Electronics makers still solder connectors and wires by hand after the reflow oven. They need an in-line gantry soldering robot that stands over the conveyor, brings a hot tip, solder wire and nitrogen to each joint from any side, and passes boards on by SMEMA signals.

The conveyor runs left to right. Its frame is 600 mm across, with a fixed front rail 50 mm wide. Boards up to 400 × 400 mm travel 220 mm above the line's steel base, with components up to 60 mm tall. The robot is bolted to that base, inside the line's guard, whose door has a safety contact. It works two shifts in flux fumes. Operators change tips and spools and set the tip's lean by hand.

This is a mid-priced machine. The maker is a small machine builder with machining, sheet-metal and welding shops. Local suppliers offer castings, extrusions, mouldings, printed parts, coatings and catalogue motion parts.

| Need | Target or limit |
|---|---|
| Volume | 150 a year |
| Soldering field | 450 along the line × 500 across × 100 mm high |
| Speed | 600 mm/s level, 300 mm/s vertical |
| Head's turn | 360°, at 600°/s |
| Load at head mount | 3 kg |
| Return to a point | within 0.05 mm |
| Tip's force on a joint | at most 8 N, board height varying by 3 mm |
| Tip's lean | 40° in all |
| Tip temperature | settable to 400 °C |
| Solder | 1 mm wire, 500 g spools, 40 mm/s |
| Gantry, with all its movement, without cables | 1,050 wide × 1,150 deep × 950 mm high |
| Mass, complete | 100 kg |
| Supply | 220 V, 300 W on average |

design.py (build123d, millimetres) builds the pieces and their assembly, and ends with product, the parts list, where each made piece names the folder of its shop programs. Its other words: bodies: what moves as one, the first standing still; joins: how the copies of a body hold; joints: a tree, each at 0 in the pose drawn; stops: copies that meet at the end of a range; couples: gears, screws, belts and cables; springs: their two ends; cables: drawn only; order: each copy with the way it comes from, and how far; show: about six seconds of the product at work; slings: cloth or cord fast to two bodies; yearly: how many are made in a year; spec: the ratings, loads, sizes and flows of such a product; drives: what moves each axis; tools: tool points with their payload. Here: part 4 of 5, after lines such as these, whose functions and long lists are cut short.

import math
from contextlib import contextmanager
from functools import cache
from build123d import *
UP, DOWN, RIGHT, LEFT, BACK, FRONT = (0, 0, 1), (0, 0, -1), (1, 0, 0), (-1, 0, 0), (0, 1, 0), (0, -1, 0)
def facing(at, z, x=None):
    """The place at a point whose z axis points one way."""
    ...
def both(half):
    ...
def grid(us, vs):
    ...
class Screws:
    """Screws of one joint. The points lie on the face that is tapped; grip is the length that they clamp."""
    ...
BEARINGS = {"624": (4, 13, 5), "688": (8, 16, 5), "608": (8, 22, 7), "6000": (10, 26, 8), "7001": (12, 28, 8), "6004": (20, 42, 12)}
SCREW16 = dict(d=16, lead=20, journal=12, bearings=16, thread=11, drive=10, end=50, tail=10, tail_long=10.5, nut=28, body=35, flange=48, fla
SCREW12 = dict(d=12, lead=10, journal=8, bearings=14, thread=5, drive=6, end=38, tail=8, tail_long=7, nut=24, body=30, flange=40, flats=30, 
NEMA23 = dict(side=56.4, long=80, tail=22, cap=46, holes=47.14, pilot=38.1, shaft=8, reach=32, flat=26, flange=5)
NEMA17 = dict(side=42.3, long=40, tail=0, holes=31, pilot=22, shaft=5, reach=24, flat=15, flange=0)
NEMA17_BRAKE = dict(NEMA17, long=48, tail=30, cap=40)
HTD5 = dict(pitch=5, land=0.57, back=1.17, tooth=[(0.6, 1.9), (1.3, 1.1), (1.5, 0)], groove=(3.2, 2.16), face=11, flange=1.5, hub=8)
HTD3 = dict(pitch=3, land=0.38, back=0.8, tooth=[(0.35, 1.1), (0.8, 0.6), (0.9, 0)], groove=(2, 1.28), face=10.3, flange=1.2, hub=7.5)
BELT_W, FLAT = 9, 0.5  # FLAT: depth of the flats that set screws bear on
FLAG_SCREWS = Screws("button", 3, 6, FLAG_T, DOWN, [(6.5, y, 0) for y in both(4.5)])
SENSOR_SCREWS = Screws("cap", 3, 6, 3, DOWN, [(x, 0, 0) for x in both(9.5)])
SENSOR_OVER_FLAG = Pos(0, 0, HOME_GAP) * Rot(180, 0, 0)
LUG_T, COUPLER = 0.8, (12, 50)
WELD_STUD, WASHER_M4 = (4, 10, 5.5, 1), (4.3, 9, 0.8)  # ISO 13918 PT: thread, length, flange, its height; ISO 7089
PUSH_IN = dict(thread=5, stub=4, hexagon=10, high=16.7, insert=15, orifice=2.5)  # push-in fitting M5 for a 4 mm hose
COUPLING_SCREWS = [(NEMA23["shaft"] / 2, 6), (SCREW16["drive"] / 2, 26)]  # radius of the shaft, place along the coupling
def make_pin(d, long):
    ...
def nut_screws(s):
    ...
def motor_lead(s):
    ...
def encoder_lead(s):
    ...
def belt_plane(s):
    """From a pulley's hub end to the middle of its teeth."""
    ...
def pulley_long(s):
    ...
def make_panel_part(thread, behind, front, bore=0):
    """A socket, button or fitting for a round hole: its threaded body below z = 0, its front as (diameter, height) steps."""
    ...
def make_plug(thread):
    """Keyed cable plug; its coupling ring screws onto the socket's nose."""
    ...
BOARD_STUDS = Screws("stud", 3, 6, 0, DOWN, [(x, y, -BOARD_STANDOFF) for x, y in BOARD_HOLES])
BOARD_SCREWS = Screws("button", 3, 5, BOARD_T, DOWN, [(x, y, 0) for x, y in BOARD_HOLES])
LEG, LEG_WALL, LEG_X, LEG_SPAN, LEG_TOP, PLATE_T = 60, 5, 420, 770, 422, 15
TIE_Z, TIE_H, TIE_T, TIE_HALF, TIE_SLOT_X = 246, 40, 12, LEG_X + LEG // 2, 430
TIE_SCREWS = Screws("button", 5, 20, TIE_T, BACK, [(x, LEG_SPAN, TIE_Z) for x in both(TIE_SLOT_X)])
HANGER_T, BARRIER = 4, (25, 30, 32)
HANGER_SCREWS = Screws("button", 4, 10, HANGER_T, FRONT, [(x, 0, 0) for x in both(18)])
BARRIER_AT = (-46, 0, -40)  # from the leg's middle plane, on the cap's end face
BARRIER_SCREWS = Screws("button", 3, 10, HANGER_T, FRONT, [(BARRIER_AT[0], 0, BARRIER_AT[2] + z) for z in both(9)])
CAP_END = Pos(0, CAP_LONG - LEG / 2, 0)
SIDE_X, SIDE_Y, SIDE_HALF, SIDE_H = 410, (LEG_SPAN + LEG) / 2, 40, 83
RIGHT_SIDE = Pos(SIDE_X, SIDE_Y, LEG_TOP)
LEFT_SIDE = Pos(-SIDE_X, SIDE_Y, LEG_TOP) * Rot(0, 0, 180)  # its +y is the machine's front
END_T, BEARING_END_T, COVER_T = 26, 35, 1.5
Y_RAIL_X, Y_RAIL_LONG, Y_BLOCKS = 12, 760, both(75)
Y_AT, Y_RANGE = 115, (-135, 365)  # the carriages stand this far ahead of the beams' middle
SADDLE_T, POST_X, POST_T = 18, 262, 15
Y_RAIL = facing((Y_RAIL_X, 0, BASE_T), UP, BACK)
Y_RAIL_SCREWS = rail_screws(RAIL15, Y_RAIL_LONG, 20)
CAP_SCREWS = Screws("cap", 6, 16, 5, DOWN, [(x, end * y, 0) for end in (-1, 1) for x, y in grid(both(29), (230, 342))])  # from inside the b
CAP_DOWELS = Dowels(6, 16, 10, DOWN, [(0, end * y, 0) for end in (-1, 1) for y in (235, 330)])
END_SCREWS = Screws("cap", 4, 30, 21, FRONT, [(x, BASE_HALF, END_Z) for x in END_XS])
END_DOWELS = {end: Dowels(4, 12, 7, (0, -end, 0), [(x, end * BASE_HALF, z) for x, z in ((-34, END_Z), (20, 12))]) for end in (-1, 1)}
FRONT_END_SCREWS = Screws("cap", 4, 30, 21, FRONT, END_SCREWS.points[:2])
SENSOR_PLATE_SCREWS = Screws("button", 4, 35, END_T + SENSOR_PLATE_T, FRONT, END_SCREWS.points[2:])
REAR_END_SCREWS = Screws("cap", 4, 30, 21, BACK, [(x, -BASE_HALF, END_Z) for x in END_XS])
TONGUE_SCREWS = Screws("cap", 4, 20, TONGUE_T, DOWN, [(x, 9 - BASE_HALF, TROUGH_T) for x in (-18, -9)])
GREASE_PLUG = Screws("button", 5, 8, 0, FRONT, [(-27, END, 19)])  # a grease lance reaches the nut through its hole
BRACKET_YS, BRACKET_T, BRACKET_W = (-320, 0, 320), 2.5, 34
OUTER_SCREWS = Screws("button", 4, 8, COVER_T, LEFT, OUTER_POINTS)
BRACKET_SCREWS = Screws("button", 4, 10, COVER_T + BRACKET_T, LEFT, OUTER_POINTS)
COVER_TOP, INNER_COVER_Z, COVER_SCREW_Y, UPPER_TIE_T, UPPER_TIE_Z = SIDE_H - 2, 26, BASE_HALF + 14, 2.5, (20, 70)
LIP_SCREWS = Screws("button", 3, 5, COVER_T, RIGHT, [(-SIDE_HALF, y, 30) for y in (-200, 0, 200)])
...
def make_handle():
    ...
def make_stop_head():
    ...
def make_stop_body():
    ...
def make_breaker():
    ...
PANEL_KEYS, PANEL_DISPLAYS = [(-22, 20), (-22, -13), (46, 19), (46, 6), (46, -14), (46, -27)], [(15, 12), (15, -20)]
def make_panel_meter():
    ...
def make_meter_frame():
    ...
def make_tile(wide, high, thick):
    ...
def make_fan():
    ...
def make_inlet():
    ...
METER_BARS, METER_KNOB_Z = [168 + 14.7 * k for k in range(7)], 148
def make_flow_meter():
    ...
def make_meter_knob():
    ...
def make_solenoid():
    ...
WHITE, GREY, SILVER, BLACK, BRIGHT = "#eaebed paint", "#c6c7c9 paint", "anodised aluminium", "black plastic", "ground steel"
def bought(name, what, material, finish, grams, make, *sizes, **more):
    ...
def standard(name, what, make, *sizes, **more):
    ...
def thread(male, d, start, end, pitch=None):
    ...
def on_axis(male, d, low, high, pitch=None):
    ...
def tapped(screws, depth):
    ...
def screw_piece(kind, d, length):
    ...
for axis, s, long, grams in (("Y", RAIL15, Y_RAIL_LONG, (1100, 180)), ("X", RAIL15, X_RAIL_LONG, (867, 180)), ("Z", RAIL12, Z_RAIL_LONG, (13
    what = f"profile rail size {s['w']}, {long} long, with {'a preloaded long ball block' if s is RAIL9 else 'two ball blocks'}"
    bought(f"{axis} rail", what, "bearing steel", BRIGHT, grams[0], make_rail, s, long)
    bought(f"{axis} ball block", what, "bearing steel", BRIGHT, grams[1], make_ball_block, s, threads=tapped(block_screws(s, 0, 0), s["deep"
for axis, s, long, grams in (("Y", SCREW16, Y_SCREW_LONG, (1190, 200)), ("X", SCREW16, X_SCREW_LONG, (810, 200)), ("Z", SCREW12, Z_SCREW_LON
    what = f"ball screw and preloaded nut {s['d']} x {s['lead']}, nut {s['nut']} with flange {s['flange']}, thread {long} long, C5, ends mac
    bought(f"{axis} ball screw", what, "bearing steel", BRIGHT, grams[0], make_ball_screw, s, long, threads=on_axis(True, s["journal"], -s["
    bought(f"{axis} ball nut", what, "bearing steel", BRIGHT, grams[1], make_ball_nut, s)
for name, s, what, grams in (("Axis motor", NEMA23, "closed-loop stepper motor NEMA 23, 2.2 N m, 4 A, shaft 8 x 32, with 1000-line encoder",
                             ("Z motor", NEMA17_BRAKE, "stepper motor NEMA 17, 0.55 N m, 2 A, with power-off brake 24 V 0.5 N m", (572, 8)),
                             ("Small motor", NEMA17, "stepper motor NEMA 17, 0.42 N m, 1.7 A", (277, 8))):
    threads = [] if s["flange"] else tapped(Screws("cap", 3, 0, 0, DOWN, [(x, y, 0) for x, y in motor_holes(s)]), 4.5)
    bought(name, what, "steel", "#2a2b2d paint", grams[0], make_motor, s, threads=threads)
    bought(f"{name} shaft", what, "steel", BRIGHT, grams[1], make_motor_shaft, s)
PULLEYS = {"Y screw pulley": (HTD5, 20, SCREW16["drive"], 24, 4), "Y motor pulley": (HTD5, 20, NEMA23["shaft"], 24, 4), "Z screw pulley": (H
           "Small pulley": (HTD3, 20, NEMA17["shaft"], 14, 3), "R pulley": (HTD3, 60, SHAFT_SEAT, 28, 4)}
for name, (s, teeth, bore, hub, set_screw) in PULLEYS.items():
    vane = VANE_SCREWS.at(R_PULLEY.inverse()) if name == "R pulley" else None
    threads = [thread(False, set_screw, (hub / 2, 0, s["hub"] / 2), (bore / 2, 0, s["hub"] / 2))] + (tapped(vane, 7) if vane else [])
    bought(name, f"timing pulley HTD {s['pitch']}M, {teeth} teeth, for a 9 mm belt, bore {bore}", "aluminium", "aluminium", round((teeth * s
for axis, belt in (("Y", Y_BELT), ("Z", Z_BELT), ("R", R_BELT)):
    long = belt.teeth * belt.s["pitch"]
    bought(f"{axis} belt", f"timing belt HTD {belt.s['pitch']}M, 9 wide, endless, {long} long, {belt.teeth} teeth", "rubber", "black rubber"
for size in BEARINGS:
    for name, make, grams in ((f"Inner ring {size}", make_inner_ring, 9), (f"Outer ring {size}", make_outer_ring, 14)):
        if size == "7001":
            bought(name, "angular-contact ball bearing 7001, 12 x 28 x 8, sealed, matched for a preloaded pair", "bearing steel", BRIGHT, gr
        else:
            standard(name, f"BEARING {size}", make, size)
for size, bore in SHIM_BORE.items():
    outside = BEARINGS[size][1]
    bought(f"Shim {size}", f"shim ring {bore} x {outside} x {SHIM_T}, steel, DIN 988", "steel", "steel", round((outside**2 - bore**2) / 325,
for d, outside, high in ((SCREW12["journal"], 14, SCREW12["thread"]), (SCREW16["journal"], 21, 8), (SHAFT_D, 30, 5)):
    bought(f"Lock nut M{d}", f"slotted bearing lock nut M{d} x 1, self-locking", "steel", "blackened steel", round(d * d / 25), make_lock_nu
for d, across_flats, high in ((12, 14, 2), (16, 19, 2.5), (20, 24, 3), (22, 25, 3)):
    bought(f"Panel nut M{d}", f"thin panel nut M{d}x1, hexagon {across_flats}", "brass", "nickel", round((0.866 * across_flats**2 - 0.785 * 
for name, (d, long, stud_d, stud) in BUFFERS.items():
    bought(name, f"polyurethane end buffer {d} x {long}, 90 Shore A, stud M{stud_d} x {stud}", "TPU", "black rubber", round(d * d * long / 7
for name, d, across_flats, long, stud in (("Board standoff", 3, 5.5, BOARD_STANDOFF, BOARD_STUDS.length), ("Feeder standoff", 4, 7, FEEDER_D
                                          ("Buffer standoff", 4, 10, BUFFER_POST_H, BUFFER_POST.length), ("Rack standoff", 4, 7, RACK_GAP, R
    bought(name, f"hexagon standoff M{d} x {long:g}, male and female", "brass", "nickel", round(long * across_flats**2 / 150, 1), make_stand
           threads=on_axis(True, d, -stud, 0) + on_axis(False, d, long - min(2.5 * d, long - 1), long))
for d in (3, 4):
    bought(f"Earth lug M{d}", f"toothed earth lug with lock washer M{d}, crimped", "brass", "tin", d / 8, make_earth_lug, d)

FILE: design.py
SOCKET_BEHIND, PLUGGED = 12, [f"{name} socket" for name in (*LINKS, "Small")]

PANEL_PARTS = {  # what it is, grams, finish, thread, depth behind the panel, steps of its front, bore
    **{f"{name} socket": (f"circular socket 20 mm, keyed, {pins} pins of 5 A", 18, "nickel", 20, SOCKET_BEHIND, [(23, 2), (20, 8)], 0) for name, pins in {**LINKS, **PORTS}.items()},
    **{f"{name} socket": (f"panel coupler 20 mm, {kind}, with cap", 14, BLACK, 20, SOCKET_BEHIND, [(23, 2), (20, 8)], 0) for name, kind in (("Network", "RJ45"), ("USB", "USB A"))},
    "Small socket": ("circular socket GX16, keyed, 5 pins", 12, "nickel", 16, 12, [(19, 2), (16, 8)], 0),
    "Front socket": ("circular socket GX16, keyed, 3 pins", 12, "nickel", 16, 12, [(19, 2), (16, 8)], 9),
    "Gas port": ("bulkhead push-in fitting M12, for a 4 mm hose; it shuts itself when no hose is in", 14, "nickel", 12, 16, [(16, 4), (11, 9)], 4),
    "Push button": ("metal push button 16 mm, lit, 24 V 2 A", 16, "chrome", 16, 28, [(18, 2), (15, 9)], 0),
    "Needle valve": ("panel needle valve M12, 10 bar, for a 4 mm hose", 38, "#b9babc plastic", 12, 26, [(19, 3), (14, 17)], 0),
    "Fuse holder": ("panel fuse holder with fuse 5 x 20, 1 A", 6, "white plastic", 12, 26, [(14, 1), (11, 12)], 0)}
for name, (what, grams, finish, d, behind, front, bore) in PANEL_PARTS.items():
    nose = on_axis(True, d, front[0][1], front[1][1], 1) if name in PLUGGED else []
    bought(name, what, "brass", finish, grams, make_panel_part, d, behind, front, bore, threads=on_axis(True, d, -behind, 0, 1) + nose)
for name, pins in LINKS.items():
    bought(f"{name} plug", f"circular plug 20 mm, keyed, {pins} pins of 5 A, with cable clamp", "zinc", "nickel", 28, make_plug, 20, threads=on_axis(False, 20, 0, 6, 1))
bought("Small plug", "circular plug GX16, keyed, 5 pins", "zinc", "nickel", 18, make_plug, 16, threads=on_axis(False, 16, 0, 6, 1))
STOP = "emergency stop button 22 mm with guard ring, two NC contacts, 24 V 3 A"
bought("Stop body", STOP, "PA6", "#58595b plastic", 70, make_stop_body, threads=on_axis(True, 22, -12, 0, 1))
bought("Stop head", STOP, "PA6", "#d8121a plastic", 14, make_stop_head)
bought("Breaker", "two-pole circuit breaker and main switch 230 V 6 A, 30 mA", "PA6", "#e2e3e5 plastic", 190, make_breaker, threads=tapped(BREAKER_SCREWS.at(Pos(-BREAKER_AT[0], 0, -BREAKER_AT[1])), 8))
METER = "two-channel temperature controller 24 V, type K, 50 to 500 C, with over-temperature cut-out"
bought("Temperature panel", METER, "ABS", "#a6c468 plastic", 240, make_panel_meter)
bought("Panel frame", METER, "ABS", BLACK, 14, make_meter_frame)
bought("Display", METER, "PC", "#f4f4f6 plastic", 1, make_tile, 39.8, 19.8, 1)
bought("Key", METER, "PC", "#2b2560 plastic", 0.2, make_tile, 11, 9, 0.8)
bought("Handle", "bow handle 124 centres, M4", "aluminium", "#cfcdca paint", 80, make_handle, threads=tapped(handle_screws(0), 10))
bought("Fan", "fan 80 x 25, 24 V 2 W", "PBT-GF30", BLACK, 85, make_fan, threads=[thread(False, 4, (x, 0, z), (x, -FAN[1], z)) for x, z in grid(both(FAN[2] / 2), both(FAN[2] / 2))])
bought("Mains inlet", "IEC C14 inlet with filter and fuse, 250 V 6 A", "PA6", BLACK, 60, make_inlet)
for name, what, grams, finish in (("Supply 48 V", "enclosed power supply 230 V to 48 V 12.5 A, 600 W", 980, "aluminium"), ("Supply 24 V", "enclosed power supply 230 V to 24 V 6.5 A, 150 W", 480, "aluminium"),
                                  ("Heater generator", "high-frequency heater generator 48 V 150 W, 400 kHz, with thermal fuse", 620, "aluminium"), ("Stepper driver", "stepper driver 24 to 80 V, 5.6 A peak, with enable and encoder inputs and brake output", 280, "#2a2b2d paint"),
                                  ("Brake chopper", "brake chopper for 48 V, switches at 54 V, with 10 ohm 100 W resistor", 260, "aluminium"), ("Contactor", "miniature contactor 230 V 9 A, coil 24 V, with mirror contact", 190, "#55585c plastic"),
                                  ("Inrush limiter", "inrush current limiter 230 V 16 A", 110, "#55585c plastic"), ("Fuse block", "fuse block with three fuses 5 x 20: 1 A, 1 A, 2 A", 50, "#b4b6b9 plastic"),
                                  ("Safety relay", "two-channel safety relay 24 V, four contacts of 250 V 6 A, manual reset", 210, "#e8c21a plastic"), ("Motion computer", "industrial computer with five-axis motion card, RS485 and SMEMA, 24 V 25 W", 900, "#55585c paint")):
    bought(name, what, "aluminium", finish, grams, make_module, MODULES[name][0])
for name, what in (("Nitrogen", "nitrogen flow meter 0.5 to 5 l/min with valve, 7 bar"), ("Air", "air flow meter 3 to 30 l/min with valve, 7 bar")):
    bought(f"{name} meter", what, "acrylic", "#4d4e50 plastic", 150, make_flow_meter,
           threads=[thread(False, 8, (0, CASE_T, METER_KNOB_Z), (0, 12, METER_KNOB_Z))] + [thread(False, 3, (x, CASE_T, z), (x, 9, z)) for x, z in grid(both(34 - METER_X), (METER_Z[0] - 8, METER_Z[1] + 8))])
bought("Meter knob", "valve cartridge M8 of the flow meter", "brass", "nickel", 16, make_meter_knob, threads=on_axis(True, 8, -8, 0))
bought("Scale bar", "scale bar of the flow meter", "acrylic", "#eeeeea plastic", 0.3, make_tile, 18, 5, 3)
bought("Solenoid valve", "solenoid valve 2/2, 24 V 3 W, 7 bar, normally shut", "aluminium", "aluminium", 130, make_solenoid, threads=[thread(False, 3, (0, 0, z), (0, -7, z)) for z in both(15)])

# ---------------------------------------------------------------- putting it together
PLACES, BODIES, JOINS, OPEN_GROUPS = {}, {}, [], [[]]
HERE = Pos()


def listed(vector):
    return [round(v, 4) + 0 for v in vector]


class Site:
    """Where pieces are put: a body and the coordinates that places and ways are given in. A way is the side that a piece comes from."""

    def __init__(self, body, frame=HERE):
        self.body, self.frame = body, frame

    def at(self, place):
        return Site(self.body, self.frame * place)

    def of(self, body):
        return Site(body, self.frame)

    def point(self, at=(0, 0, 0)):
        return listed((self.frame * Pos(at)).position)

    def way(self, way=UP):
        return listed((self.frame * Pos(way)).position - self.frame.position)

    def add(self, name, *places):
        first = len(PLACES.setdefault(name, []))
        PLACES[name] += [self.frame * place for place in places or [HERE]]
        names = [f"{name}-{k + 1}" for k in range(first, len(PLACES[name]))]
        BODIES.setdefault(self.body, []).extend(names)
        return names

    def step(self, names, way, travel):
        OPEN_GROUPS[-1].append({"put": names, "from": self.way(way), "travel": travel} if OPEN_GROUPS[-1] else {"put": names})
        return names

    def put(self, name, way, travel, *places):
        return self.step(self.add(name, *places), way, travel)

    @contextmanager
    def group(self, name, way, travel):
        """What is built aside first."""
        OPEN_GROUPS.append([])
        yield
        steps = OPEN_GROUPS.pop()
        OPEN_GROUPS[-1] += [{"group": name, "steps": steps}, {"put": [f"@{name}"], "from": self.way(way), "travel": travel}]

    def drive(self, screws, name=None):
        names = self.add(name or screw_piece(screws.kind, screws.d, screws.length), *[face * Pos(0, 0, screws.grip) for face in screws.faces])
        return self.at(screws.faces[0]).step(names, UP, screws.length + 1)

    def dowel(self, dowels, into, way=UP):
        """They come from the joint's face, or, if way is DOWN, through the piece that grips them."""
        name = standard(f"Dowel {dowels.d}x{dowels.length}", f"ISO2338 {dowels.d}x{dowels.length}", make_pin, dowels.d, dowels.length)
        names = self.add(name, *[face * Pos(0, 0, -dowels.deep) for face in dowels.faces])
        join(self.at(dowels.faces[0]).step(names, way, dowels.length + 1), into, "press")

    def earth_lugs(self, screws, toward):
        """Gives the first stretch of each lug's wire."""
        places = [facing(point, -Vector(screws.way), Vector(toward).cross(Vector(screws.way))) for point in screws.points]
        self.put("Earth lug M4", -Vector(screws.way), 5, *places)
        self.drive(screws)
        return [via(self.at(place), (0, -11, 1.8), (0, -22, 1.8)) for place in places]

    def board(self, name):
        self.drive(BOARD_STUDS, "Board standoff")
        self.put(name, UP, 10)
        self.drive(BOARD_SCREWS)

    def set_screw(self, d, length, tip, z):
        """It comes from +x and bears at that distance from the axis."""
        return self.drive(Screws("set", d, length, 0, LEFT, [(tip + length, 0, z)]))

    def bearing(self, size, turning, z, way, travel):
        place = Pos(0, 0, z)
        return self.step(self.of(turning).add(f"Inner ring {size}", place) + self.add(f"Outer ring {size}", place), way, travel)

    def motor(self, name, rotor, travel):
        """rotor: the site of its shaft, whose flat faces +x."""
        return self.step(self.add(name) + rotor.add(f"{name} shaft"), DOWN, travel)

    def pulley(self, name, way=UP):
        s, _, bore, hub, d = PULLEYS[name]
        names = self.put(name, way, pulley_long(s) + 5)
        self.set_screw(d, min(6, (hub - bore) // 2), bore / 2 - FLAT, s["hub"] / 2)
        return names[0]

    def belt(self, name, s):
        # an endless belt goes on and off together with its pulleys, and its motor's slots tighten it
        names = self.add(name, Pos(0, 0, belt_plane(s)))
        OPEN_GROUPS[-1].append({"put": names, "in_place": "wound"})
        return names[0]

    def ball_screw(self, axis, turning, nut):
        return self.step(self.of(turning).add(f"{axis} ball screw") + nut.add(f"{axis} ball nut"), UP, 60)

    def panel_part(self, name, wall):
        """It comes from +z into a wall, and its nut from behind."""
        d, behind = PANEL_PARTS[name][3:5]
        self.put(name, UP, behind + 2)
        self.at(Pos(0, 0, -wall) * Rot(180, 0, 0)).put(f"Panel nut M{d}", UP, behind)

    def fixed_bearings(self, size, turning, travel):
        """The shim, then the pair, from the screw's driven end."""
        self.put(f"Shim {size}", DOWN, travel)
        for k in (1, 2):
            self.bearing(size, turning, -k * BEARINGS[size][2], DOWN, travel)

    def earth_stud(self, name):
        """It is welded on before the panel is coated, and masked."""
        stud, lug = self.at(EARTH_STUDS[name]), WELD_STUD[3]
        join(stud.put("Earth stud", UP, 10), [f"Control {name}-1"], "weld")
        for part, z in (("Earth lug M4", lug), ("Washer M4", lug + LUG_T), ("Nut M4", lug + LUG_T + WASHER_M4[2])):
            stud.put(part, UP, 12, Pos(0, 0, z))

    def flag(self):
        self.put("Flag", UP, 10)
        self.drive(FLAG_SCREWS)

    def home_sensor(self):
        self.put("Home sensor", UP, 10)
        self.drive(SENSOR_SCREWS)

    def clinch(self, faces, sheet, t):
        join(self.at(faces[0]).step(self.add("Clinch nut", *[face * Pos(0, 0, -t) * Rot(180, 0, 0) for face in faces]), DOWN, 5), sheet, "press")


def join(names, others, how):
    JOINS.extend([name, others[k % len(others)], how] for k, name in enumerate(names))


def via(site, *points, r=0):
    """Corners of a cable's way on one body; r is their radius, if more than the cable's least."""
    return [(site.body, Vector(site.point(point)), r) for point in points]


def part_of(screws, start, end, longer=0):
    return Screws(screws.kind, screws.d, screws.length + longer, screws.grip, screws.way, screws.points[start:end])


# Every screw on the gantry is fitted with medium threadlocker, but for those that set the tilt, the needle and the heater.
# The seats of all screwed joints are masked in coating, so that each link is one earthed body.
# the legs are welded and faced, then stood on the line's base; they are anchored once the bridge has been run from end to end
frame = Site("frame")
CORNERS = [(side, rear, side * LEG_X, LEG / 2 + rear * LEG_SPAN) for rear in (0, 1) for side in (-1, 1)]
feet = frame.put("Foot", UP, 20, *[facing((x, y, 0), UP, (side, 0, 0)) for side, rear, x, y in CORNERS])
legs = [name for side, rear, x, y in CORNERS for name in frame.put("Rear leg" if rear else "Front leg", UP, 20, facing((x, y, PLATE_T), UP, (side, 0, 0)))]
CAPS = [Pos(side * SIDE_X, y, LEG_TOP - PLATE_T / 2) * Rot(0, 0, 180 * rear) for side, rear, x, y in CORNERS]
join(legs, feet, "weld")
caps = frame.put("Leg cap", UP, 20, *CAPS)
join(caps, legs, "weld")
frame.put("Lower tie", FRONT, 20, facing((0, LEG_SPAN, TIE_Z), FRONT, RIGHT))
frame.drive(TIE_SCREWS)

# side beams
left, right = frame.at(LEFT_SIDE), frame.at(RIGHT_SIDE)
left_carriage, right_carriage = left.of("bridge").at(Pos(0, Y_AT, 0)), right.of("bridge").at(Pos(0, -Y_AT, 0))
for beam, carriage, end, under in ((left, left_carriage, BACK, (2, 2, 0, 0)), (right, right_carriage, FRONT, (1, 1, 3, 3))):
    beam.dowel(CAP_DOWELS, [caps[k] for k in under])
    base = beam.put("Side base", UP, 40)
    beam.drive(CAP_SCREWS)
    for side in (1, -1) if beam is left else (1,):
        beam.dowel(END_DOWELS[side], base)
    beam.put("Y rail", UP, 20, Y_RAIL)
    beam.at(Y_RAIL).drive(Y_RAIL_SCREWS)
    for y in Y_BLOCKS[::end[1]]:
        carriage.put("Y ball block", end, 400, Pos(0, y, 0) * Y_RAIL)
y_screw, y_nut, y_pulley = left.at(Y_SCREW), left_carriage.at(Y_NUT), left.at(Y_PULLEY)
with left.group("Y screw", UP, 70):
    y_set = y_screw.ball_screw("Y", "Y screw", y_nut)
    y_nut.put("Nut block", UP, 300)
    y_nut.drive(nut_screws(SCREW16))
    y_screw.bearing("6000", "Y screw", Y_SCREW_LONG, UP, 15)
    y_screw.of("Y screw").put("Circlip", UP, 5, Pos(0, 0, Y_SCREW_LONG + BEARINGS["6000"][2]))
left.put("Left rear block", FRONT, 80)
left.drive(REAR_END_SCREWS)
y_screw.fixed_bearings("7001", "Y screw", 55)
y_screw.of("Y screw").put("Lock nut M12", DOWN, 40, Pos(0, 0, -SCREW16["bearings"]) * Rot(180, 0, 0))
for carriage in (left_carriage, right_carriage):
    carriage.dowel(SADDLE_DOWELS, carriage.put("Y carriage", UP, 40))
    for y in Y_BLOCKS:
        carriage.at(Pos(0, y, 0) * Y_RAIL).drive(Y_BLOCK_SCREWS)
y_nut.drive(Y_NUT_BLOCK_SCREWS)
left_carriage.at(Y_FLAG).flag()
left.put("Left front block", BACK, 20)
left.drive(FRONT_END_SCREWS)
left.drive(GREASE_PLUG)
for buffer in Y_BUFFERS:
    left.drive(buffer, "Y buffer")
with left.group("Y sensor", BACK, 20):
    left.put("Sensor plate", BACK, 20)
    left.at(Y_SENSOR).home_sensor()
left.drive(SENSOR_PLATE_SCREWS)
right.put("Right front block", UP, 40)
right.drive(TONGUE_SCREWS)
right.put("Right rear block", BACK, 20)
right.drive(END_SCREWS)
for buffer in RIGHT_BUFFERS:
    right.drive(buffer, "Right buffer")
right_earth = right.earth_lugs(RIGHT_EARTH, LEFT)
y_motor, y_rotor = left.at(Y_MOTOR), y_pulley.of("Y rotor").at(Pos(Y_BELT.centres, 0, 0) * Rot(0, 0, Y_BELT.motor_turn))
with left.group("Y motor", FRONT, 130):
    left.put("Y motor plate", FRONT, 40)
    y_drive = y_motor.motor("Axis motor", y_rotor.at(Pos(0, 0, -SCREW16["thread"])), 40)
    y_motor.drive(Y_MOTOR_SCREWS)
    y_motor.put("Nut M4", DOWN, 110, *[face * Rot(180, 0, 0) for face in Y_MOTOR_SCREWS.faces])
left.drive(Y_PLATE_SCREWS)
y_pulleys = [y_rotor.pulley("Y motor pulley"), y_pulley.of("Y screw").pulley("Y screw pulley")]
y_belt = y_pulley.belt("Y belt", HTD5)
left.at(JUNCTION).board("Junction board")
plate_earths = left.earth_lugs(PLATE_EARTHS, LEFT)
with left.group("Socket panel", RIGHT, 60):
    left.put("Socket panel", RIGHT, 20)
    for name, place in zip(LINKS, BASE_SOCKETS):
        left.at(place).panel_part(f"{name} socket", SOCKET_PANEL_T)
    for place in BASE_GAS:
        left.at(place).panel_part("Gas port", SOCKET_PANEL_T)
left.drive(SOCKET_PANEL_SCREWS)
Y_COUPLERS = [facing((-27, RISER_Y, place.position.Z), RIGHT) for place in BASE_SOCKETS[:2]]
left.put("Coupler", LEFT, 60, *Y_COUPLERS)
left.put("Belt guard", LEFT, 145)
left.drive(GUARD_SCREWS)
left.put("Motor hood", LEFT, 90)
left.drive(HOOD_SCREWS)
for beam, end in ((left, -1), (right, 1)):
    beam.put("Inner cover", LEFT, 20)
    beam.drive(inner_screws(-end))
    beam.drive(LIP_SCREWS)
    beam.put("Outer cover", RIGHT, 20)
    beam.put("Top cover", UP, 20)
    beam.drive(top_screws(1))
    beam.drive(top_screws(-1))
right.drive(OUTER_SCREWS)
upper_tie = frame.at(Pos(0, SIDE_Y, LEG_TOP))
upper_tie.put("Upper tie", UP, 80)
upper_tie.drive(UPPER_TIE_SCREWS)
left.drive(inner_screws(-1, UPPER_TIE_T))
right.drive(inner_screws(1, UPPER_TIE_T))
for (side, rear, x, y), cap in zip(CORNERS, CAPS):
    _, face, z = (cap * CAP_END).position
    face -= rear * HANGER_T
    hanger = frame.at(Pos(x + (side - 1) * BARRIER_AT[0], face, z))
    frame.put("Hanger", FRONT if rear else BACK, 10, facing((x, face + (side < 0) * HANGER_T, z), UP, (side, 0, 0)))
    frame.at(cap * CAP_END).drive(HANGER_SCREWS)
    hanger.put("Light barrier", FRONT, 10, Pos(BARRIER_AT))
    hanger.drive(BARRIER_SCREWS)

# bridge
bridge = Site("bridge", BRIDGE)
for name, side, carriage in (("Left saddle", -1, left_carriage), ("Right saddle", 1, right_carriage)):
    Site("bridge").put(name, UP, 20, saddle_place(side))
    carriage.drive(SADDLE_SCREWS)
bridge.dowel(FOOT_DOWELS, ["Left saddle-1"])
x_carriage = bridge.of("carriage")
x_screw, x_nut, x_motor = bridge.at(X_SCREW), x_carriage.at(X_NUT), bridge.at(X_MOTOR)
bridge.dowel(POST_DOWELS, bridge.put("Post", UP, 20, *[Pos(x, 0, 0) for x in both(POST_X)]))
with bridge.group("Cross beam", UP, 60):
    cross_beam = bridge.put("Cross beam", UP, 20)
    for side in (-1, 1):
        bridge.dowel(end_plate_dowels(side), cross_beam)
    beam_earths = bridge.earth_lugs(BEAM_EARTH, UP)
    bridge.put("X rail", FRONT, 40, *X_RAILS)
    for rail in X_RAILS:
        bridge.at(rail).drive(X_RAIL_SCREWS)
    for k in (1, 0):
        x_carriage.put("X ball block", LEFT, 140, *X_BLOCK_PLACES[k::2])
    bridge.put("X support", FRONT, 60)
    bridge.drive(SUPPORT_SCREWS)
    with bridge.group("X screw", RIGHT, 600):
        x_set = x_screw.ball_screw("X", "X screw", x_nut)
        x_nut.put("Nut block", UP, 120)
        x_nut.drive(nut_screws(SCREW16))
        x_screw.bearing("6000", "X screw", X_SCREW_LONG, UP, 15)
        x_screw.of("X screw").put("Circlip", UP, 5, Pos(0, 0, X_SCREW_LONG + BEARINGS["6000"][2]))
    x_screw.fixed_bearings("7001", "X screw", 55)
    bridge.put("X retainer", LEFT, 45)
    bridge.drive(RETAINER_SCREWS)
    x_screw.of("X screw").put("Lock nut M12", DOWN, 40, Pos(0, 0, -SCREW16["bearings"]) * Rot(180, 0, 0))
    coupling = bridge.of("X screw").at(X_COUPLING)
    coupling.put("Coupling", DOWN, 20)
    bridge.put("X motor plate", FRONT, 70)
    bridge.drive(X_MOTOR_PLATE_SCREWS)
    x_drive = x_motor.motor("Axis motor", bridge.of("X screw").at(facing(X_MOTOR.position, RIGHT, FRONT)), 40)
    x_motor.drive(X_MOTOR_SCREWS)
    for r, z in COUPLING_SCREWS:
        coupling.set_screw(4, 10, r - FLAT, z)
    x_carriage.put("X carriage", FRONT, 30)
    for place in X_BLOCK_PLACES:
        x_carriage.at(place).drive(X_BLOCK_SCREWS)
    x_nut.drive(X_NUT_BLOCK_SCREWS)
    x_carriage.at(X_FLAG).flag()
    with bridge.group("Left end plate", LEFT, 30):
        bridge.put("Left end plate", LEFT, 30)
        bridge.at(X_SENSOR).home_sensor()
        bridge.drive(x_buffer(-1), "Buffer")
    bridge.put("Right end plate", RIGHT, 20)
    bridge.drive(x_buffer(1), "Buffer")
    for side in (-1, 1):
        bridge.drive(end_plate_screws(side))
    bridge.put("Beam cover", FRONT, 20)
    bridge.drive(BEAM_COVER_SCREWS)
bridge.drive(POST_SCREWS)
bridge.drive(END_FOOT_SCREWS)
x_carriage.dowel(ARM_DOWELS, x_carriage.put("Carriage arm", FRONT, 20, HERE, Pos(0, 0, -sum(EAR_Z)))[::-1], DOWN)

# Z unit with the R axis
unit = Site("carriage", Z_UNIT)
slide, spindle = unit.of("slide"), unit.of("head")
z_screw, z_pulley = unit.at(Z_SCREW), unit.at(Z_PULLEY)
z_rotor, r_rotor = z_pulley.of("Z rotor").at(Pos(Z_BELT.centres, 0, 0) * Rot(0, 0, Z_BELT.motor_turn)), unit.of("R rotor").at(R_MOTOR_PULLEY)

with unit.group("Z unit", FRONT, 40):
    back_plate = unit.put("Z back plate", BACK, 20)
    z_earth = unit.earth_lugs(Z_EARTH, UP)
    unit.put("Z rail", FRONT, 20, Z_RAIL)
    unit.at(Z_RAIL).drive(Z_RAIL_SCREWS)
    with unit.group("Z slide", UP, 110):
        slide.dowel(TABLE_DOWELS, slide.put("Z table", FRONT, 20))
        slide.put("Z slide", BACK, 20)
        slide.drive(TABLE_SCREWS)
        slide.put("Z ball block", BACK, 20, *Z_BLOCK_PLACES)
        for place in Z_BLOCK_PLACES:
            slide.at(place).drive(Z_BLOCK_SCREWS)
        slide.at(Z_FLAG).flag()
        r_housing = slide.put("R housing", DOWN, 30)
        slide.drive(HOUSING_SCREWS)
        r_rings = [slide.bearing("6004", "head", z, way, 20) for z, way in ((HOUSING_Z[0], DOWN), (HOUSING_Z[1] - BEARINGS["6004"][2], UP))]
        join([outer for _, outer in r_rings], r_housing, "press")
        r_shaft = spindle.put("R shaft", DOWN, 90)
        join([inner for inner, _ in r_rings], r_shaft, "press")
        join(spindle.put("Shaft bush", UP, 10, Pos(0, 0, SHAFT_Z[1])), r_shaft, "press")
        spindle.put("Lock nut M20", UP, 40, Pos(0, 0, HOUSING_Z[1]))
        r_drive = slide.at(R_MOTOR).motor("Small motor", r_rotor.at(Pos(0, 0, R_MOTOR.position.Z - R_MOTOR_PULLEY.position.Z)), 40)
        slide.at(R_MOTOR).drive(MOTOR17_SCREWS)
        r_pulleys = [r_rotor.pulley("Small pulley"), spindle.at(R_PULLEY).pulley("R pulley", DOWN)]
        r_belt = slide.at(facing(R_PULLEY.position, DOWN, FRONT)).belt("R belt", HTD3)
        spindle.put("Vane", UP, 15)
        spindle.drive(VANE_SCREWS)
        with slide.group("R guard", LEFT, 30):
            slide.put("R guard", LEFT, 20)
            slide.put("Guard grommet", UP, 10, Pos(0, 0, R_GUARD_TOP))
            slide.at(R_SENSOR).home_sensor()
        slide.drive(R_GUARD_SCREWS)
        z_set = unit.step(z_screw.of("Z screw").add("Z ball screw") + slide.add("Z ball nut", Z_NUT), UP, 170)
        slide.at(Z_NUT).drive(nut_screws(SCREW12))
    join(z_screw.bearing("688", "Z screw", Z_SCREW_LONG, UP, 10)[:1], z_set, "press")
    with unit.group("Z floor", DOWN, 60):
        unit.put("Z floor", DOWN, 50)
        unit.drive(BUFFER_POST, "Buffer standoff")
        unit.drive(Z_LOWER_BUFFER, "Long buffer")
    unit.dowel(FLOOR_DOWELS, back_plate, DOWN)
    unit.drive(FLOOR_SCREWS)
    with unit.group("Z top bracket", UP, 90):
        unit.put("Z top bracket", UP, 20)
        unit.drive(Z_BUFFER, "Long buffer")
        unit.at(Z_FLAG * SENSOR_OVER_FLAG).home_sensor()
        unit.put("Cable arm", FRONT, 10)
        unit.drive(CABLE_ARM_SCREWS)
        z_drive = unit.at(Z_MOTOR).motor("Z motor", z_rotor.at(Pos(0, 0, Z_MOTOR.position.Z - Z_PULLEY.position.Z)), 40)
        unit.at(Z_MOTOR).drive(MOTOR17_SCREWS)
    unit.dowel(TOP_BRACKET_DOWELS, back_plate, DOWN)
    unit.drive(TOP_BRACKET_SCREWS)
    z_screw.fixed_bearings("608", "Z screw", 40)
    unit.put("Z retainer", UP, 30)
    unit.drive(Z_RETAINER_SCREWS)
    z_screw.of("Z screw").put("Lock nut M8", DOWN, 30, Pos(0, 0, -SCREW12["bearings"]) * Rot(180, 0, 0))
    z_pulleys = [z_rotor.pulley("Small pulley"), z_pulley.of("Z screw").pulley("Z screw pulley")]
    z_belt = z_pulley.belt("Z belt", HTD3)
    unit.at(BOARD).board("Terminal board")
x_carriage.drive(SPACER_SCREWS)
unit.put("Z lid", UP, 20)
unit.drive(LID_SCREWS)
unit.put("Z cover", FRONT, 220)
unit.drive(z_cover_screws(1))
unit.drive(z_cover_screws(-1))
unit.put("Hatch", RIGHT, 10)
unit.drive(HATCH_SCREWS)
unit.drive(HATCH_FRONT_SCREW)

# soldering head
head = Site("head", HEAD)
tilt, iron = head.of("tilt"), head.of("iron")
CUSHION_SEAT = (SPRING_X, 0, IRON_Z[1] - SPRING_SEAT)
with head.group("Collar", DOWN, 30):
    head.dowel(ARC_DOWEL, head.put("Head collar", DOWN, 30))
    head.put("Earth lug M3", UP, 5, Pos(EARTH_SCREW.points[0]) * Rot(0, 0, 180))
    head.drive(EARTH_SCREW)
    bow = head.at(BOW)
    bow.put("Bow", DOWN, 20)
    bow.drive(BOW_SCREWS)
    with bow.at(NOZZLE).group("Gas nozzle", FRONT, 20):
        bow.at(NOZZLE).put("Gas nozzle", FRONT, 20)
        bow.at(NOZZLE).drive(NOZZLE_PORT, "Nozzle fitting")
    bow.at(NOZZLE).drive(NOZZLE_SCREWS)
for turn, z in grid((0, 90), HUB_SET_Z):
    head.at(Rot(0, 0, turn)).set_screw(5, 6, SHAFT_D / 2 - SHAFT_FLAT_DEEP, z)
with head.group("Iron", RIGHT, 80):
    iron.put("Iron body", UP, 70)
    iron.put("Iron rail", RIGHT, 20, IRON_RAIL)
    iron.at(IRON_RAIL).drive(IRON_RAIL_SCREWS)
    tilt.put("Iron ball block", UP, 50, IRON_BLOCK)
    tilt.put("Swing bar", RIGHT, 30)
    tilt.at(IRON_BLOCK).drive(IRON_BLOCK_SCREWS)
    iron.put("Iron foot", DOWN, 20)
    iron.drive(IRON_FOOT_SCREWS)
    iron_stop = tilt.drive(IRON_STOP, "Shoulder screw")
    tilt.put("Cushion spring", UP, 30, Pos(CUSHION_SEAT))
    tilt.put("Rod block", UP, 40)
    tilt.drive(ROD_BLOCK_SCREWS)
    iron.step(iron.add("Iron barrel") + iron.add("Heater"), DOWN, 70)
    iron.drive(HEATER_SCREW)
    iron.drive(IRON_PORT, "Nozzle fitting")
    iron.put("Heater plug", UP, 12)
    iron.put("Tip", DOWN, 20)
    iron.put("Sleeve nut", DOWN, 30)
    head.put("Tilt arc", RIGHT, 20)
    tilt.put("Tilt clamp", RIGHT, 10)
    tilt.drive(TILT_SCREWS)
head.drive(ARC_SCREWS)
iron.put("Needle arm", RIGHT, 20)
iron.drive(NEEDLE_ARM_SCREWS)
needle = iron.at(NEEDLE)
with head.group("Needle holder", RIGHT, 90):
    iron.put("Needle block", RIGHT, 20)
    iron.put("Cross rod", RIGHT, 45, facing((NEEDLE_BLOCK_X[1], *CROSS_ROD), LEFT))
    iron.drive(CROSS_ROD_SET)
    iron.put("Cross clamp", LEFT, 20)
    iron.drive(CROSS_CLAMP_SET)
    iron.put("Guide rod", DOWN, 25, Pos(*POST_AT, 25))
    iron.drive(POST_SET)
    iron.put("Needle clamp", DOWN, 32)
    iron.drive(NEEDLE_POST_SET)
    needle.put("Needle", UP, 70)
    needle_fitting = needle.put("Needle fitting", UP, 10, Pos(0, 0, NEEDLE_LONG))
    join(needle.put("Feed tube end", UP, 15, Pos(0, 0, NEEDLE_LONG + 1)), needle_fitting, "crimp")
    iron.drive(NEEDLE_SET)
iron.drive(NEEDLE_BLOCK_SCREWS)

# wire feeder
feeder = Site("carriage", FEEDER)
lever, wheel, spool = feeder.of("pinch lever"), feeder.of("feed wheel").at(FEED_ROTOR), feeder.at(SPOOL)
feeder.drive(FEEDER_STUDS, "Feeder standoff")
with feeder.group("Feeder", FRONT, 30):
    feeder.put("Feeder plate", FRONT, 20)
    feed_drive = feeder.at(FEED_MOTOR).motor("Small motor", wheel, 30)
    feeder.at(FEED_MOTOR).drive(FEED_MOTOR_SCREWS)
    lever.put("Pinch lever", FRONT, 20)
    feeder.put("Shoulder screw", FRONT, 20, facing((PIVOT[0], 0, PIVOT[1]), FRONT))
    roller = lever.at(ROLLER_SCREW.faces[0])
    roller.step(roller.add("Inner ring 624") + roller.of("roller").add("Outer ring 624"), UP, 10)
    lever.drive(ROLLER_SCREW)
    wheel.put("Feed wheel", UP, 25)
    wheel.set_screw(3, 4, NEMA17["shaft"] / 2 - FLAT, FEEDER_T - WHEEL_SET_Y)
    roller_frame = feeder.put("Roller frame", FRONT, 45)
    feeder.drive(FRAME_SCREWS)
    pinch = feeder.at(Pos(PINCH_X, PINCH_Y, PINCH_SPRING_Z[1]))
    pinch.put("Pinch spring", UP, 30, Rot(180, 0, 0))
    pinch.put("Pinch screw", UP, 15)
    for way in (UP, DOWN):
        join(feeder.put("Guide tube", way, 20, facing((0, WIRE_Y, 10 * way[2]), way)), roller_frame, "press")
    feeder.put("Outlet block", DOWN, 25)
    feeder.drive(OUTLET_SCREWS)
    fitting = feeder.put("Tube fitting", DOWN, 10, facing((0, WIRE_Y, OUTLET_Z[0]), DOWN))
    join(feeder.put("Feed tube", DOWN, 15, Pos(0, WIRE_Y, TUBE_END_Z)), fitting, "crimp")
    feeder.put("Grommet", FRONT, 10, facing((0, 0, SENSOR_LEAD_Z), FRONT))
    feeder.put("Wire sensor", FRONT, 20, Pos(0, 0, WIRE_SENSOR_Z))
    feeder.drive(WIRE_SENSOR_SCREWS)
    feeder.put("Spool plate", BACK, 10)
    feeder.drive(SPOOL_PLATE_SCREWS)
    spool.put("Spindle", UP, 20)
    feeder.drive(SPINDLE_SCREW)
feeder.drive(FEEDER_SCREWS)
feeder.put("Feeder cover", RIGHT, 90)
feeder.drive(FEEDER_COVER_SCREWS)
reel = spool.of("spool").at(Pos(0, 0, -SPOOL_Y[1]))
reel.step(reel.add("Spool") + reel.add("Wire coil", Pos(0, 0, SPOOL_FLANGE)), UP, 80)
for name, z in (("Felt washer", -SPOOL_Y[0]), ("Brake washer", FELT_T - SPOOL_Y[0]), ("Brake spring", BRAKE_SEAT), ("Spool knob", KNOB_SEAT - KNOB_POCKET)):
    spool.put(name, UP, 25, Pos(0, 0, z))
for screws in KNOB_SCREWS:
    spool.at(Pos(0, 0, KNOB_SEAT - KNOB_POCKET)).drive(screws)

# cable carriers
y_carrier, x_carrier = left.at(Y_CARRIER_AT), bridge.at(X_CARRIER_AT)
with left.group("Y tray", RIGHT, 100):
    y_tray = left.put("Y tray", UP, 20)
    join(left.put("Tray bracket", DOWN, 20, *[Pos(0, y, 0) for y in BRACKET_YS]), y_tray, "weld")
    y_carrier.clinch(Y_CARRIER_SCREWS.faces[:2], y_tray, COVER_T)
left.drive(BRACKET_SCREWS)
y_bracket = bridge.put("Y carrier bracket", BACK, 20)
y_carrier.of("bridge").clinch(Y_CARRIER_SCREWS.faces[2:], y_bracket, CARRIER_BRACKET_T)
bridge.drive(Y_BRACKET_SCREWS)
join(bridge.put("Lead bush", BACK, 10, *[facing((x, BEAM_DEEP + CARRIER_BRACKET_T, z), BACK) for x, z in X_LEAD_HOLES]), y_bracket, "press")
x_carrier.clinch(X_CARRIER_SCREWS.faces[:2], bridge.put("X tray", BACK, 20), X_TRAY_T)
bridge.drive(X_TRAY_SCREWS)
x_carrier.of("carriage").clinch(X_CARRIER_SCREWS.faces[2:], x_carriage.put("X carrier bracket", UP, 60), CARRIER_BRACKET_T)
x_carriage.drive(X_BRACKET_SCREWS)
for name, site, screws, moving in (("Y carrier", y_carrier, Y_CARRIER_SCREWS, "bridge"), ("X carrier", x_carrier, X_CARRIER_SCREWS, "carriage")):
    site.put(name, UP, 10)
    site.drive(part_of(screws, 0, 2))
    site.of(moving).drive(part_of(screws, 2, 4, 2))
X_HOME_LANE = (-284, 80)
X_COUPLERS = [facing((x, BEAM_DEEP + 50, z), BACK) for x, z in (*X_LEAD_HOLES, X_HOME_LANE)]  # X motor, its encoder, X home
bridge.put("Coupler", BACK, 60, *X_COUPLERS)
for name, place in zip(LINKS, BASE_SOCKETS):
    left.at(place).put(f"{name} plug", UP, 10, Pos(0, 0, 2))


# controller and nitrogen unit
def on_front(at):
    return facing((at[0], 0, at[1]), FRONT)


def on_rear(case, at):
    return facing((at[0], case["deep"], at[1]), BACK)


def close_case(site, case, name):
    for screws in shell_screws(case, -1):
        site.drive(screws)
    if case is CONTROL:
        with site.group("Control hood", UP, 30):
            site.put("Control hood", UP, 30)
            site.earth_stud("hood")
    else:
        site.put(f"{name} hood", UP, 30)
    for screws in shell_screws(case, 1):
        site.drive(screws)


control, gas = frame.at(CONTROL_AT), frame.at(GAS_AT)
with control.group("Controller", UP, 30):
    control_base = control.put("Control base", UP, 20)
    join(control.put("Control foot", DOWN, 10, *case_feet(CONTROL)), control_base, "glue")
    control.earth_stud("base")
    with control.group("Rack", UP, 410):
        control.put("Rack", RIGHT, 20)
        control.drive(RACK_STUDS, "Rack standoff")
        control.earth_lugs(EARTH_SCREWS, BACK)
        for name, (size, places) in MODULES.items():
            for y, z in places:
                control.put(name, RIGHT, 20, Pos(RACK_X, y, z))
                control.drive(module_screws(size, y, z))
    control.drive(RACK_SCREWS)
    control.drive(RACK_WALL_SCREWS)
    with control.group("Control front", FRONT, 70):
        control.put("Control front", FRONT, 20)
        control.earth_stud("front")
        for z in HANDLE_Z:
            control.put("Handle", FRONT, 20, Pos(0, 0, z))
            control.drive(handle_screws(z))
        stop = control.at(on_front(STOP_AT))
        stop.step(stop.add("Stop body") + stop.add("Stop head"), UP, 50)
        stop.put("Panel nut M22", DOWN, 50, Pos(0, 0, -CASE_T) * Rot(180, 0, 0))
        control.put("Breaker", BACK, 20, Pos(BREAKER_AT[0], 0, BREAKER_AT[1]))
        control.drive(BREAKER_SCREWS)
        meter = control.at(Pos(PANEL_AT[0], 0, PANEL_AT[1]))
        meter.step(meter.add("Temperature panel") + meter.add("Display", *[Pos(x, -1, z) for x, z in PANEL_DISPLAYS]) + meter.add("Key", *[Pos(x, -2.5, z) for x, z in PANEL_KEYS]), FRONT, 60)
        meter.put("Panel frame", BACK, 60)
        control.at(on_front(KEY_AT)).panel_part("Push button", CASE_T)
    with control.group("Control rear", BACK, 50):
        control.put("Control rear", BACK, 20)
        control.earth_stud("rear")
        for name, at in CONTROL_SOCKETS.items():
            control.at(on_rear(CONTROL, at)).panel_part(f"{name} socket", CASE_T)
        control.at(on_rear(CONTROL, CONTROL_GAS_SOCKET)).panel_part("Small socket", CASE_T)
        control.put("Fan", FRONT, 30, Pos(FAN_AT[0], CONTROL["deep"] - CASE_T, FAN_AT[1]))
        control.drive(FAN_SCREWS)
        control.put("Mains inlet", BACK, 45, Pos(INLET_AT[0], CONTROL["deep"], INLET_AT[1]))
        control.drive(INLET_SCREWS)
    close_case(control, CONTROL, "Control")
    for name in LINKS:
        control.at(on_rear(CONTROL, CONTROL_SOCKETS[name])).put(f"{name} plug", UP, 10, Pos(0, 0, 2))
    control.at(on_rear(CONTROL, CONTROL_GAS_SOCKET)).put("Small plug", UP, 10, Pos(0, 0, 2))
with gas.group("Nitrogen unit", UP, 30):
    gas_base = gas.put("Gas base", UP, 20)
    join(gas.put("Gas foot", DOWN, 10, *case_feet(GAS)), gas_base, "glue")
    with gas.group("Gas front", FRONT, 40):
        gas.put("Gas front", FRONT, 20)
        for side, name in ((-1, "Nitrogen"), (1, "Air")):
            meter = gas.at(Pos(side * METER_X, 0, 0))
            body = meter.put(f"{name} meter", BACK, 30)
            meter.put("Meter knob", FRONT, 12, facing((0, CASE_T, METER_KNOB_Z), FRONT))
            join(meter.put("Scale bar", FRONT, 5, *[Pos(0, CASE_T, z) for z in METER_BARS]), body, "glue")
            gas.drive(meter_screws(side))
        gas.put("Blank", BACK, 20)
        gas.drive(BLANK_SCREWS)
        for name, places in (("Push button", GAS_BUTTONS), ("Needle valve", GAS_VALVES), ("Gas port", GAS_PORTS), ("Front socket", [GAS_SOCKET]), ("Fuse holder", [GAS_FUSE])):
            for at in places:
                gas.at(on_front(at)).panel_part(name, CASE_T)
        gas.drive(GAS_FRONT_SCREWS)
    gas.put("Plinth", FRONT, 10)
    gas.drive(PLINTH_SCREWS)
    with gas.group("Gas rear", BACK, 50):
        gas.put("Gas rear", BACK, 20)
        for at in GAS_REAR_PORTS:
            gas.at(on_rear(GAS, at)).panel_part("Gas port", CASE_T)
        gas.at(on_rear(GAS, GAS_REAR_SOCKET)).panel_part("Small socket", CASE_T)
        for screws in SOLENOID_SCREWS:
            gas.put("Solenoid valve", FRONT, 20, Pos((Vector(screws.points[0]) + Vector(screws.points[1])) / 2))
            gas.drive(screws)
    close_case(gas, GAS, "Gas")
    gas.at(on_rear(GAS, GAS_REAR_SOCKET)).put("Small plug", UP, 10, Pos(0, 0, 2))

# ---------------------------------------------------------------- cables and hoses
# Cables are tied to the combs of the carriers' end brackets and to stuck-on tie mounts in guard, covers and boxes; ties and mounts are left out
CABLES = []
LEAD, SILICONE, PLUS, PALE, HOSE, MAINS, EARTH = "#303133 rubber", "#303133 silicone", "#c0281e rubber", "#c8c9cb rubber", "#e6e8ea plastic", "#7a4a22 rubber", "#8fb427 rubber"


def cable(d, finish, *stretches):
    corners = [corner for stretch in stretches for corner in stretch]
    legs = [b[1] - a[1] for a, b in zip(corners, corners[1:])]
    wanted = [0, *[max(r, 3.2 * d) * math.tan(math.radians(a.get_angle(b)) / 2) for (_, _, r), a, b in zip(corners[1:], legs, legs[1:])], 0]
    room = [min(1, leg.length / (a + b or 1)) for leg, a, b in zip(legs, wanted, wanted[1:])]
    through = [(corners[0][0], corners[0][1], legs[0])]
    for k, (body, at, _) in enumerate(corners[1:-1], 1):
        reach = wanted[k] * min(room[k - 1:k + 1])
        through += [(body, at - legs[k - 1].normalized() * reach, legs[k - 1]), (body, at + legs[k].normalized() * reach, legs[k])]
    through.append((corners[-1][0], corners[-1][1], legs[-1]))
    kept = [p for p, following in zip(through, through[1:]) if (p[1] - following[1]).length > 0.5] + through[-1:]
    CABLES.append({"d": d, "finish": finish, "through": [[body, listed(at), listed(way.normalized())] for body, at, way in kept]})


def coupled(d, supply, coupler, lead):
    """A cable and a device's own lead, which meet in a coupler."""
    cable(d, LEAD, supply, via(coupler, (0, 0, COUPLER[1] / 2)))
    cable(d, LEAD, via(coupler, (0, 0, -COUPLER[1] / 2)), lead)


def from_socket(place, dx=0, dz=0):
    x, y, z = place.position
    return via(left, (x + dx, y + SOCKET_BEHIND, z + dz), (x + dx, RISER_Y, z + dz))


def through_carrier(site, moving, s, lane, entry):
    """In at the fixed end, round the bend and out at the moving end."""
    r = (s["high"] - s["thick"]) / 2
    return via(site, (s["lower"] + entry, lane, -r)) + via(site, (-r, lane, -r), r=r) + via(site.of(moving), (-r, lane, r), r=r)


def up_to_bridge(lane, riser, low=None):
    """From a height in the belt guard along the tray, through the Y carrier and across its bracket."""
    shelf = LEG_TOP + TRAY_Z + Y_CARRIER["high"] - Y_CARRIER["thick"] / 2 - BEAM_Z
    return (via(left, *[(riser, RISER_Y, z) for z in (low, TRAY_Z + 8) if z is not None], (TRAY_X + lane, -300, TRAY_Z + 8), (TRAY_X + lane, -130, TRAY_Z + 8))
            + through_carrier(y_carrier, "bridge", Y_CARRIER, lane, 30) + via(bridge, (-SIDE_X - TRAY_X - lane, 262 + lane / 2, shelf), (-290, 240 + lane / 2, shelf)))


def on_to_carriage(k):
    """Down to the X tray, through the X carrier and up behind the Z unit."""
    lane, tray = 7.5 * k - 18, 163 + 7 * k
    return (via(bridge, (-200, tray, X_TRAY_Z + 6), (72, tray, X_TRAY_Z + 6), (72, 131 + lane, X_TRAY_Z + 13)) + through_carrier(x_carrier, "carriage", X_CARRIER, lane, 20)[1:]
            + via(x_carriage, (-150 + lane, 131 + lane, 41), (-150 + lane, 95, 112)))


def into_unit(dx, dz):
    x, z = Z_CABLE_HOLE[0] + dx, Z_CABLE_HOLE[1] + dz
    return via(unit, (x, 160, z + 10), (x, 88, z))


def z_loop(y, end):
    """Up the cable arm, and in an arch over to the slide; the arch rolls down by half of Z's stroke."""
    x, top = CABLE_ARM_X[1] - CABLE_ARM_T - 2.5, LID_Z - 6
    return via(unit, (x, y, CABLE_TIE_Z - 38), (x, y, CABLE_TIE_Z)) + via(slide, (x, y, top), (*end, top), r=24)


def down_shaft(y, at):
    return z_loop(y, at) + via(spindle, (*at, SHAFT_Z[1] - 15)) + via(head, (*at, 162))


def board_plug(name, front=24, dy=0):
    x, y = BOARD_PLUGS[name]
    return via(unit.at(BOARD), (x, y + dy, 7 + front), (x, y + dy, 7))


def junction_plug(name, front=22):
    return via(left.at(JUNCTION), *[(*JUNCTION_PLUGS[name], 7 + z) for z in (front, 0)])


def into_hood(k):
    """From under the left beam down behind the motor hood, into the guard and across behind the belt."""
    x, z = Y_LEAD_HOLE[0] + 3.2 * k - 7, Y_LEAD_HOLE[1] + 3.5
    return via(left, (x, -393, -8), (x, -404, z), (x, RISER_Y + 7, z), (-45, RISER_Y + 7, -34 + 3.2 * k))


motors, encoders, signals, head_motors, heating = BASE_SOCKETS
coupled(5, from_socket(motors, -3), left.at(Y_COUPLERS[0]), via(left, (-68, RISER_Y, motors.position.Z), (-68, RISER_Y, -29), (-68, -385, -29), (Y_MOTOR_AT[0], -358, -27)) + via(y_motor, motor_lead(NEMA23)))
coupled(5, from_socket(encoders, -3), left.at(Y_COUPLERS[1]), via(left, (-77, RISER_Y, encoders.position.Z), (-77, -436, -29), (-77, -360, -29), (Y_MOTOR_AT[0] - 6, -328, -28)) + via(y_motor, encoder_lead(NEMA23)))

for d, place, lane, riser, coupler, lead in ((6, motors, 29, 35, X_COUPLERS[0], motor_lead), (5, encoders, 21.5, 28.5, X_COUPLERS[1], encoder_lead)):
    supply = from_socket(place, 3) + up_to_bridge(lane, riser, place.position.Z + 40) + via(bridge, (-262, 206 + lane, 60), (-290, 196 + lane, 0), (coupler.position.X, 196, 0))
    coupled(d, supply, bridge.at(coupler), via(x_motor, lead(NEMA23)))
cable(6, LEAD, from_socket(signals)[:1], via(left, (SOCKET_X, RISER_Y - 8, signals.position.Z)), junction_plug("signals", 14))
x, z = X_HOME_LANE
coupled(3, junction_plug("X home", 28)[::-1] + up_to_bridge(7.5, 16, 10) + via(bridge, (-270, 215, 95), (x, 195, z)), bridge.at(X_COUPLERS[2]),
        via(bridge, (x, 84, z), (-350, 66, 66), (-353, 17, 67), (-353, 36, 40), (-353, 29, 12)) + via(bridge.at(X_SENSOR), (0, 3.5, 4)))
cable(3, LEAD, junction_plug("Y home")[::-1], via(left, (Y_SENSOR_HOLE[0], RISER_Y + 8, Y_SENSOR_HOLE[1]), (Y_SENSOR_HOLE[0], -360, Y_SENSOR_HOLE[1]), (35, -330, 21), (35, 360, 21), (20, 402, 26)), via(left.at(Y_SENSOR), (0, 3.5, 5)))
for k, (beam, y) in enumerate((beam, y) for beam in (left, right) for y in (230, -197)):
    x, sign = BARRIER_AT[0] + LEG_X - SIDE_X, 1 if beam is left else -1
    top = BARRIER_AT[2] + (BARRIER[2] - PLATE_T) / 2
    start = via(beam, (x, sign * y, top), (x, sign * y, top + 10), *([(x, sign * 200, top + 10), (x, sign * 170, -2), (x, sign * -160, -2)] if y > 0 else []), (-43 - 3 * (y > 0), sign * -215, -8))
    over = via(right, (-44, 394 + 3 * k, -8), (-44, 394 + 3 * k, 18)) + via(left, (-50, -394 - 3 * k, 18), (-62, -385, 4)) if beam is right else via(left, (-43 - 3 * (y > 0), -350, -8))
    cable(3, PALE, start, over, into_hood(k), junction_plug(f"barrier {k + 1}"))
cable(2.5, EARTH, from_socket(motors, 0, -4), via(left, (2, RISER_Y + 16, -86)), plate_earths[0][::-1])
cable(2.5, EARTH, right_earth[0], via(left, (-56, -409, 18), (-66, -385, 4)), into_hood(4), via(left, (4, RISER_Y + 7, 46)), plate_earths[1][::-1])
cable(2.5, EARTH, plate_earths[2], via(left, (4, RISER_Y + 12, 52)), up_to_bridge(3, 12.5, 52), via(bridge, (-270, 112, 104)), beam_earths[0][::-1])
cable(2.5, EARTH, beam_earths[1], via(bridge, (-244, 112, 84), (-244, 190, 70)), on_to_carriage(5), via(unit, (-20, 140, 226)), z_earth[0][::-1])
cable(6, LEAD, junction_plug("Z unit", 28)[::-1], up_to_bridge(14, 22), on_to_carriage(0), into_unit(-7.5, 7), via(unit, (31, 82, 135), (33, 62, 112)), board_plug("signals"))
cable(7, LEAD, from_socket(head_motors), up_to_bridge(-4, 7, 56), on_to_carriage(1), into_unit(1, 7), via(unit, (39, 72, 145)), board_plug("motors and brake", 34))
# At the head the heater's lead, the nitrogen hose and the earth wire each make a loop, at least 80 longer than the whole tilt asks
cable(5, SILICONE, from_socket(heating, -4), up_to_bridge(-12, 0), on_to_carriage(2), into_unit(8.5, 7), via(unit, (45, 64, 158)), down_shaft(-6, (-2.6, 0)), via(head, (-24, 70, 162), (-74, 34, 163)), via(iron, (0, 0, 164), (0, 0, HEATER_TOP + 3)))
hose_end = [(0, 0, PUSH_IN["high"] + 22), (0, 0, PUSH_IN["high"] - PUSH_IN["insert"])]
nitrogen_in, air_in = iron.at(IRON_PORT.faces[0]), bow.at(NOZZLE).at(NOZZLE_PORT.faces[0])
cable(4, HOSE, from_socket(BASE_GAS[0]), up_to_bridge(-18.5, -5, 60), on_to_carriage(3), into_unit(8, -3), via(unit, (51, 64, 153)), down_shaft(0, (2, 2.1)), via(head, (-4, 52, 168), (-62, 78, 166), (-70, 52, 132), r=20), via(nitrogen_in, *hose_end))
cable(4, HOSE, from_socket(BASE_GAS[1]), up_to_bridge(-24.5, -10, 40), on_to_carriage(4), into_unit(2, -3), via(unit, (40, 64, 153)), down_shaft(-11.5, (2, -2.1)), via(bow, (22, -21, 157), (70, -14, 152), r=30), via(air_in, *hose_end, r=20))
lug_z = ARM_Z[1] + 1.8
cable(1.5, EARTH, via(head, (-30, 10, lug_z), (-30, 60, lug_z), (-34, 84, 150), r=16), via(iron, (-30, 4, 142), (-HEATER_PLUG_D / 2, 0, 142), r=16))
cable(4, LEAD, board_plug("Z motor")[::-1], via(unit, (53, 86, 130), (53, 86, 213), (Z_MOTOR.position.X, 86, 213)), via(unit.at(Z_MOTOR), motor_lead(NEMA17_BRAKE)))
cable(3, LEAD, board_plug("brake")[::-1], via(unit, (54, 30, 100), (54, 25, 190)), via(unit.at(Z_MOTOR), (-14.2, 14.2, -63)))
cable(4, LEAD, board_plug("R motor")[::-1], via(unit, (48, 20, 26), (48, -75, 26), r=30), via(slide.at(R_MOTOR), (0, -48, -32), motor_lead(NEMA17)))
cable(3, LEAD, board_plug("Z home", 34)[::-1], via(unit, (54, 56, 120), (54, 95, 140), (54, 95, 232), (-6, 95, 232), (-13, 80, 235)), via(unit.at(Z_FLAG * SENSOR_OVER_FLAG), (0, 3.5, 4)))
cable(3, LEAD, board_plug("R home", 34)[::-1], z_loop(-15.5, (0, -22)), via(slide, (0, -22, 222), (0, -56, 222), (-44, -56, 200), (-44, -30, HOME_Z)), via(slide.at(R_SENSOR), (0, -3.5, 4)))
for d, name, dz, end in ((4, "feed motor", 3, via(feeder, (WHEEL_X, 38, 72)) + via(feeder.at(FEED_MOTOR), motor_lead(NEMA17))), (3, "wire sensor", -3, via(feeder, (0, 30, SENSOR_LEAD_Z), (0, -9, SENSOR_LEAD_Z), (0, -9, WIRE_SENSOR_Z - 7)))):
    (x, z), (x2, z2) = Z_CABLE_HOLE, FEED_CABLE_HOLE
    cable(d, LEAD, board_plug(name, 40)[::-1], via(unit, (x + dz, 50, 120), (x + dz, 91, 135), (x + dz, 91, z - 12), (x + dz, 132, z - 12), (x2, 132, z2 + dz), (x2, 90, z2 + dz)), end)
# the feed tube's loop is 420 long; Z fully down and R half a turn ask for 350, and a little more round the head
tube_end = NEEDLE_LONG + 1 + TUBE_STUB
tube_loop = via(feeder, (0, WIRE_Y, TUBE_END_Z - 36), (-14, 150, TUBE_END_Z - 28), r=35) + via(feeder.of("slide"), (-14, 150, TUBE_END_Z - 96), r=35) + via(needle, (0, 0, tube_end + 38), r=35)
cable(4, HOSE, via(feeder, (0, WIRE_Y, TUBE_END_Z)), tube_loop, via(needle, (0, 0, tube_end)))
cable(WIRE_D, "tin", via(feeder, (-27, WIRE_Y, SPOOL_Z - 12), (0, WIRE_Y, WIRE_SENSOR_Z + 22), r=40), tube_loop, via(needle, (0, 0, 2)))


# inside the two boxes every lead leaves its terminal square and runs in a lane, which it may share with others
def terminal(name, dy, k=0):
    size, places = MODULES[name]
    return [(RACK_X + size[2], places[k][0] + dy, places[k][1])]


def behind(at, depth, more=16):
    return [(at[0], depth, at[1]), (at[0], depth + more, at[1])]


def wire(d, finish, a, b):
    lane = next((end[-1][0] for end in (a, b) if end[-1][0] >= INLET_AT[0]), 58 + 3.5 * (len(CABLES) % 9))
    cable(d, finish, via(control, *dict.fromkeys([*a, (lane, *a[-1][1:]), (lane, *b[-1][1:]), *b[::-1]])))


def rear_socket(at, dz=0):
    return behind((at[0], at[1] + dz), CONTROL["deep"] - SOCKET_BEHIND, -14 - dz)


wire(5, MAINS, behind(INLET_AT, CONTROL["deep"] - 40, -18), behind((BREAKER_AT[0], BREAKER_AT[1] + 24), BREAKER[2]))
earth_ends = [behind((INLET_AT[0], INLET_AT[1] - 10), CONTROL["deep"] - 40, -12)]
earth_ends += [[tuple((stud * Pos(0, -y, z)).position) for y, z in ((11, WELD_STUD[3] + 1.8), (20, WELD_STUD[3] + 1.8), (30, 24))] for stud in EARTH_STUDS.values()]
earth_ends[2] += [(50, 130, 330), (62, 60, 300)]  # slack, to lift the hood off
earth_ends += [rear_socket(CONTROL_SOCKETS["Motor"], -6)]
for end, (x, y, z) in zip(earth_ends, EARTH_SCREWS.points):
    wire(2.5, EARTH, end, [(x + 1.8, y + 11, z), (x + 1.8, y + 26, z)])
for k, end in enumerate((terminal("Contactor", -12), terminal("Supply 24 V", -60))):
    wire(4, MAINS, behind((BREAKER_AT[0], BREAKER_AT[1] - 16 - 8 * k), BREAKER[2], 10), end)
wire(4, MAINS, terminal("Contactor", 12), terminal("Contactor", -12, 1))
wire(4, MAINS, terminal("Contactor", 12, 1), terminal("Inrush limiter", -10))
wire(4, MAINS, terminal("Inrush limiter", 10), terminal("Supply 48 V", -60))
for k in range(2):
    wire(3, LEAD, terminal("Safety relay", 14 + 7 * k), terminal("Contactor", 0, k))
for k, finish in enumerate((PLUS, LEAD)):
    wire(3, finish, terminal("Supply 48 V", 92 + 6 * k), terminal("Brake chopper", 12 * k))
wire(3, LEAD, terminal("Supply 48 V", 85), terminal("Heater generator", -55))
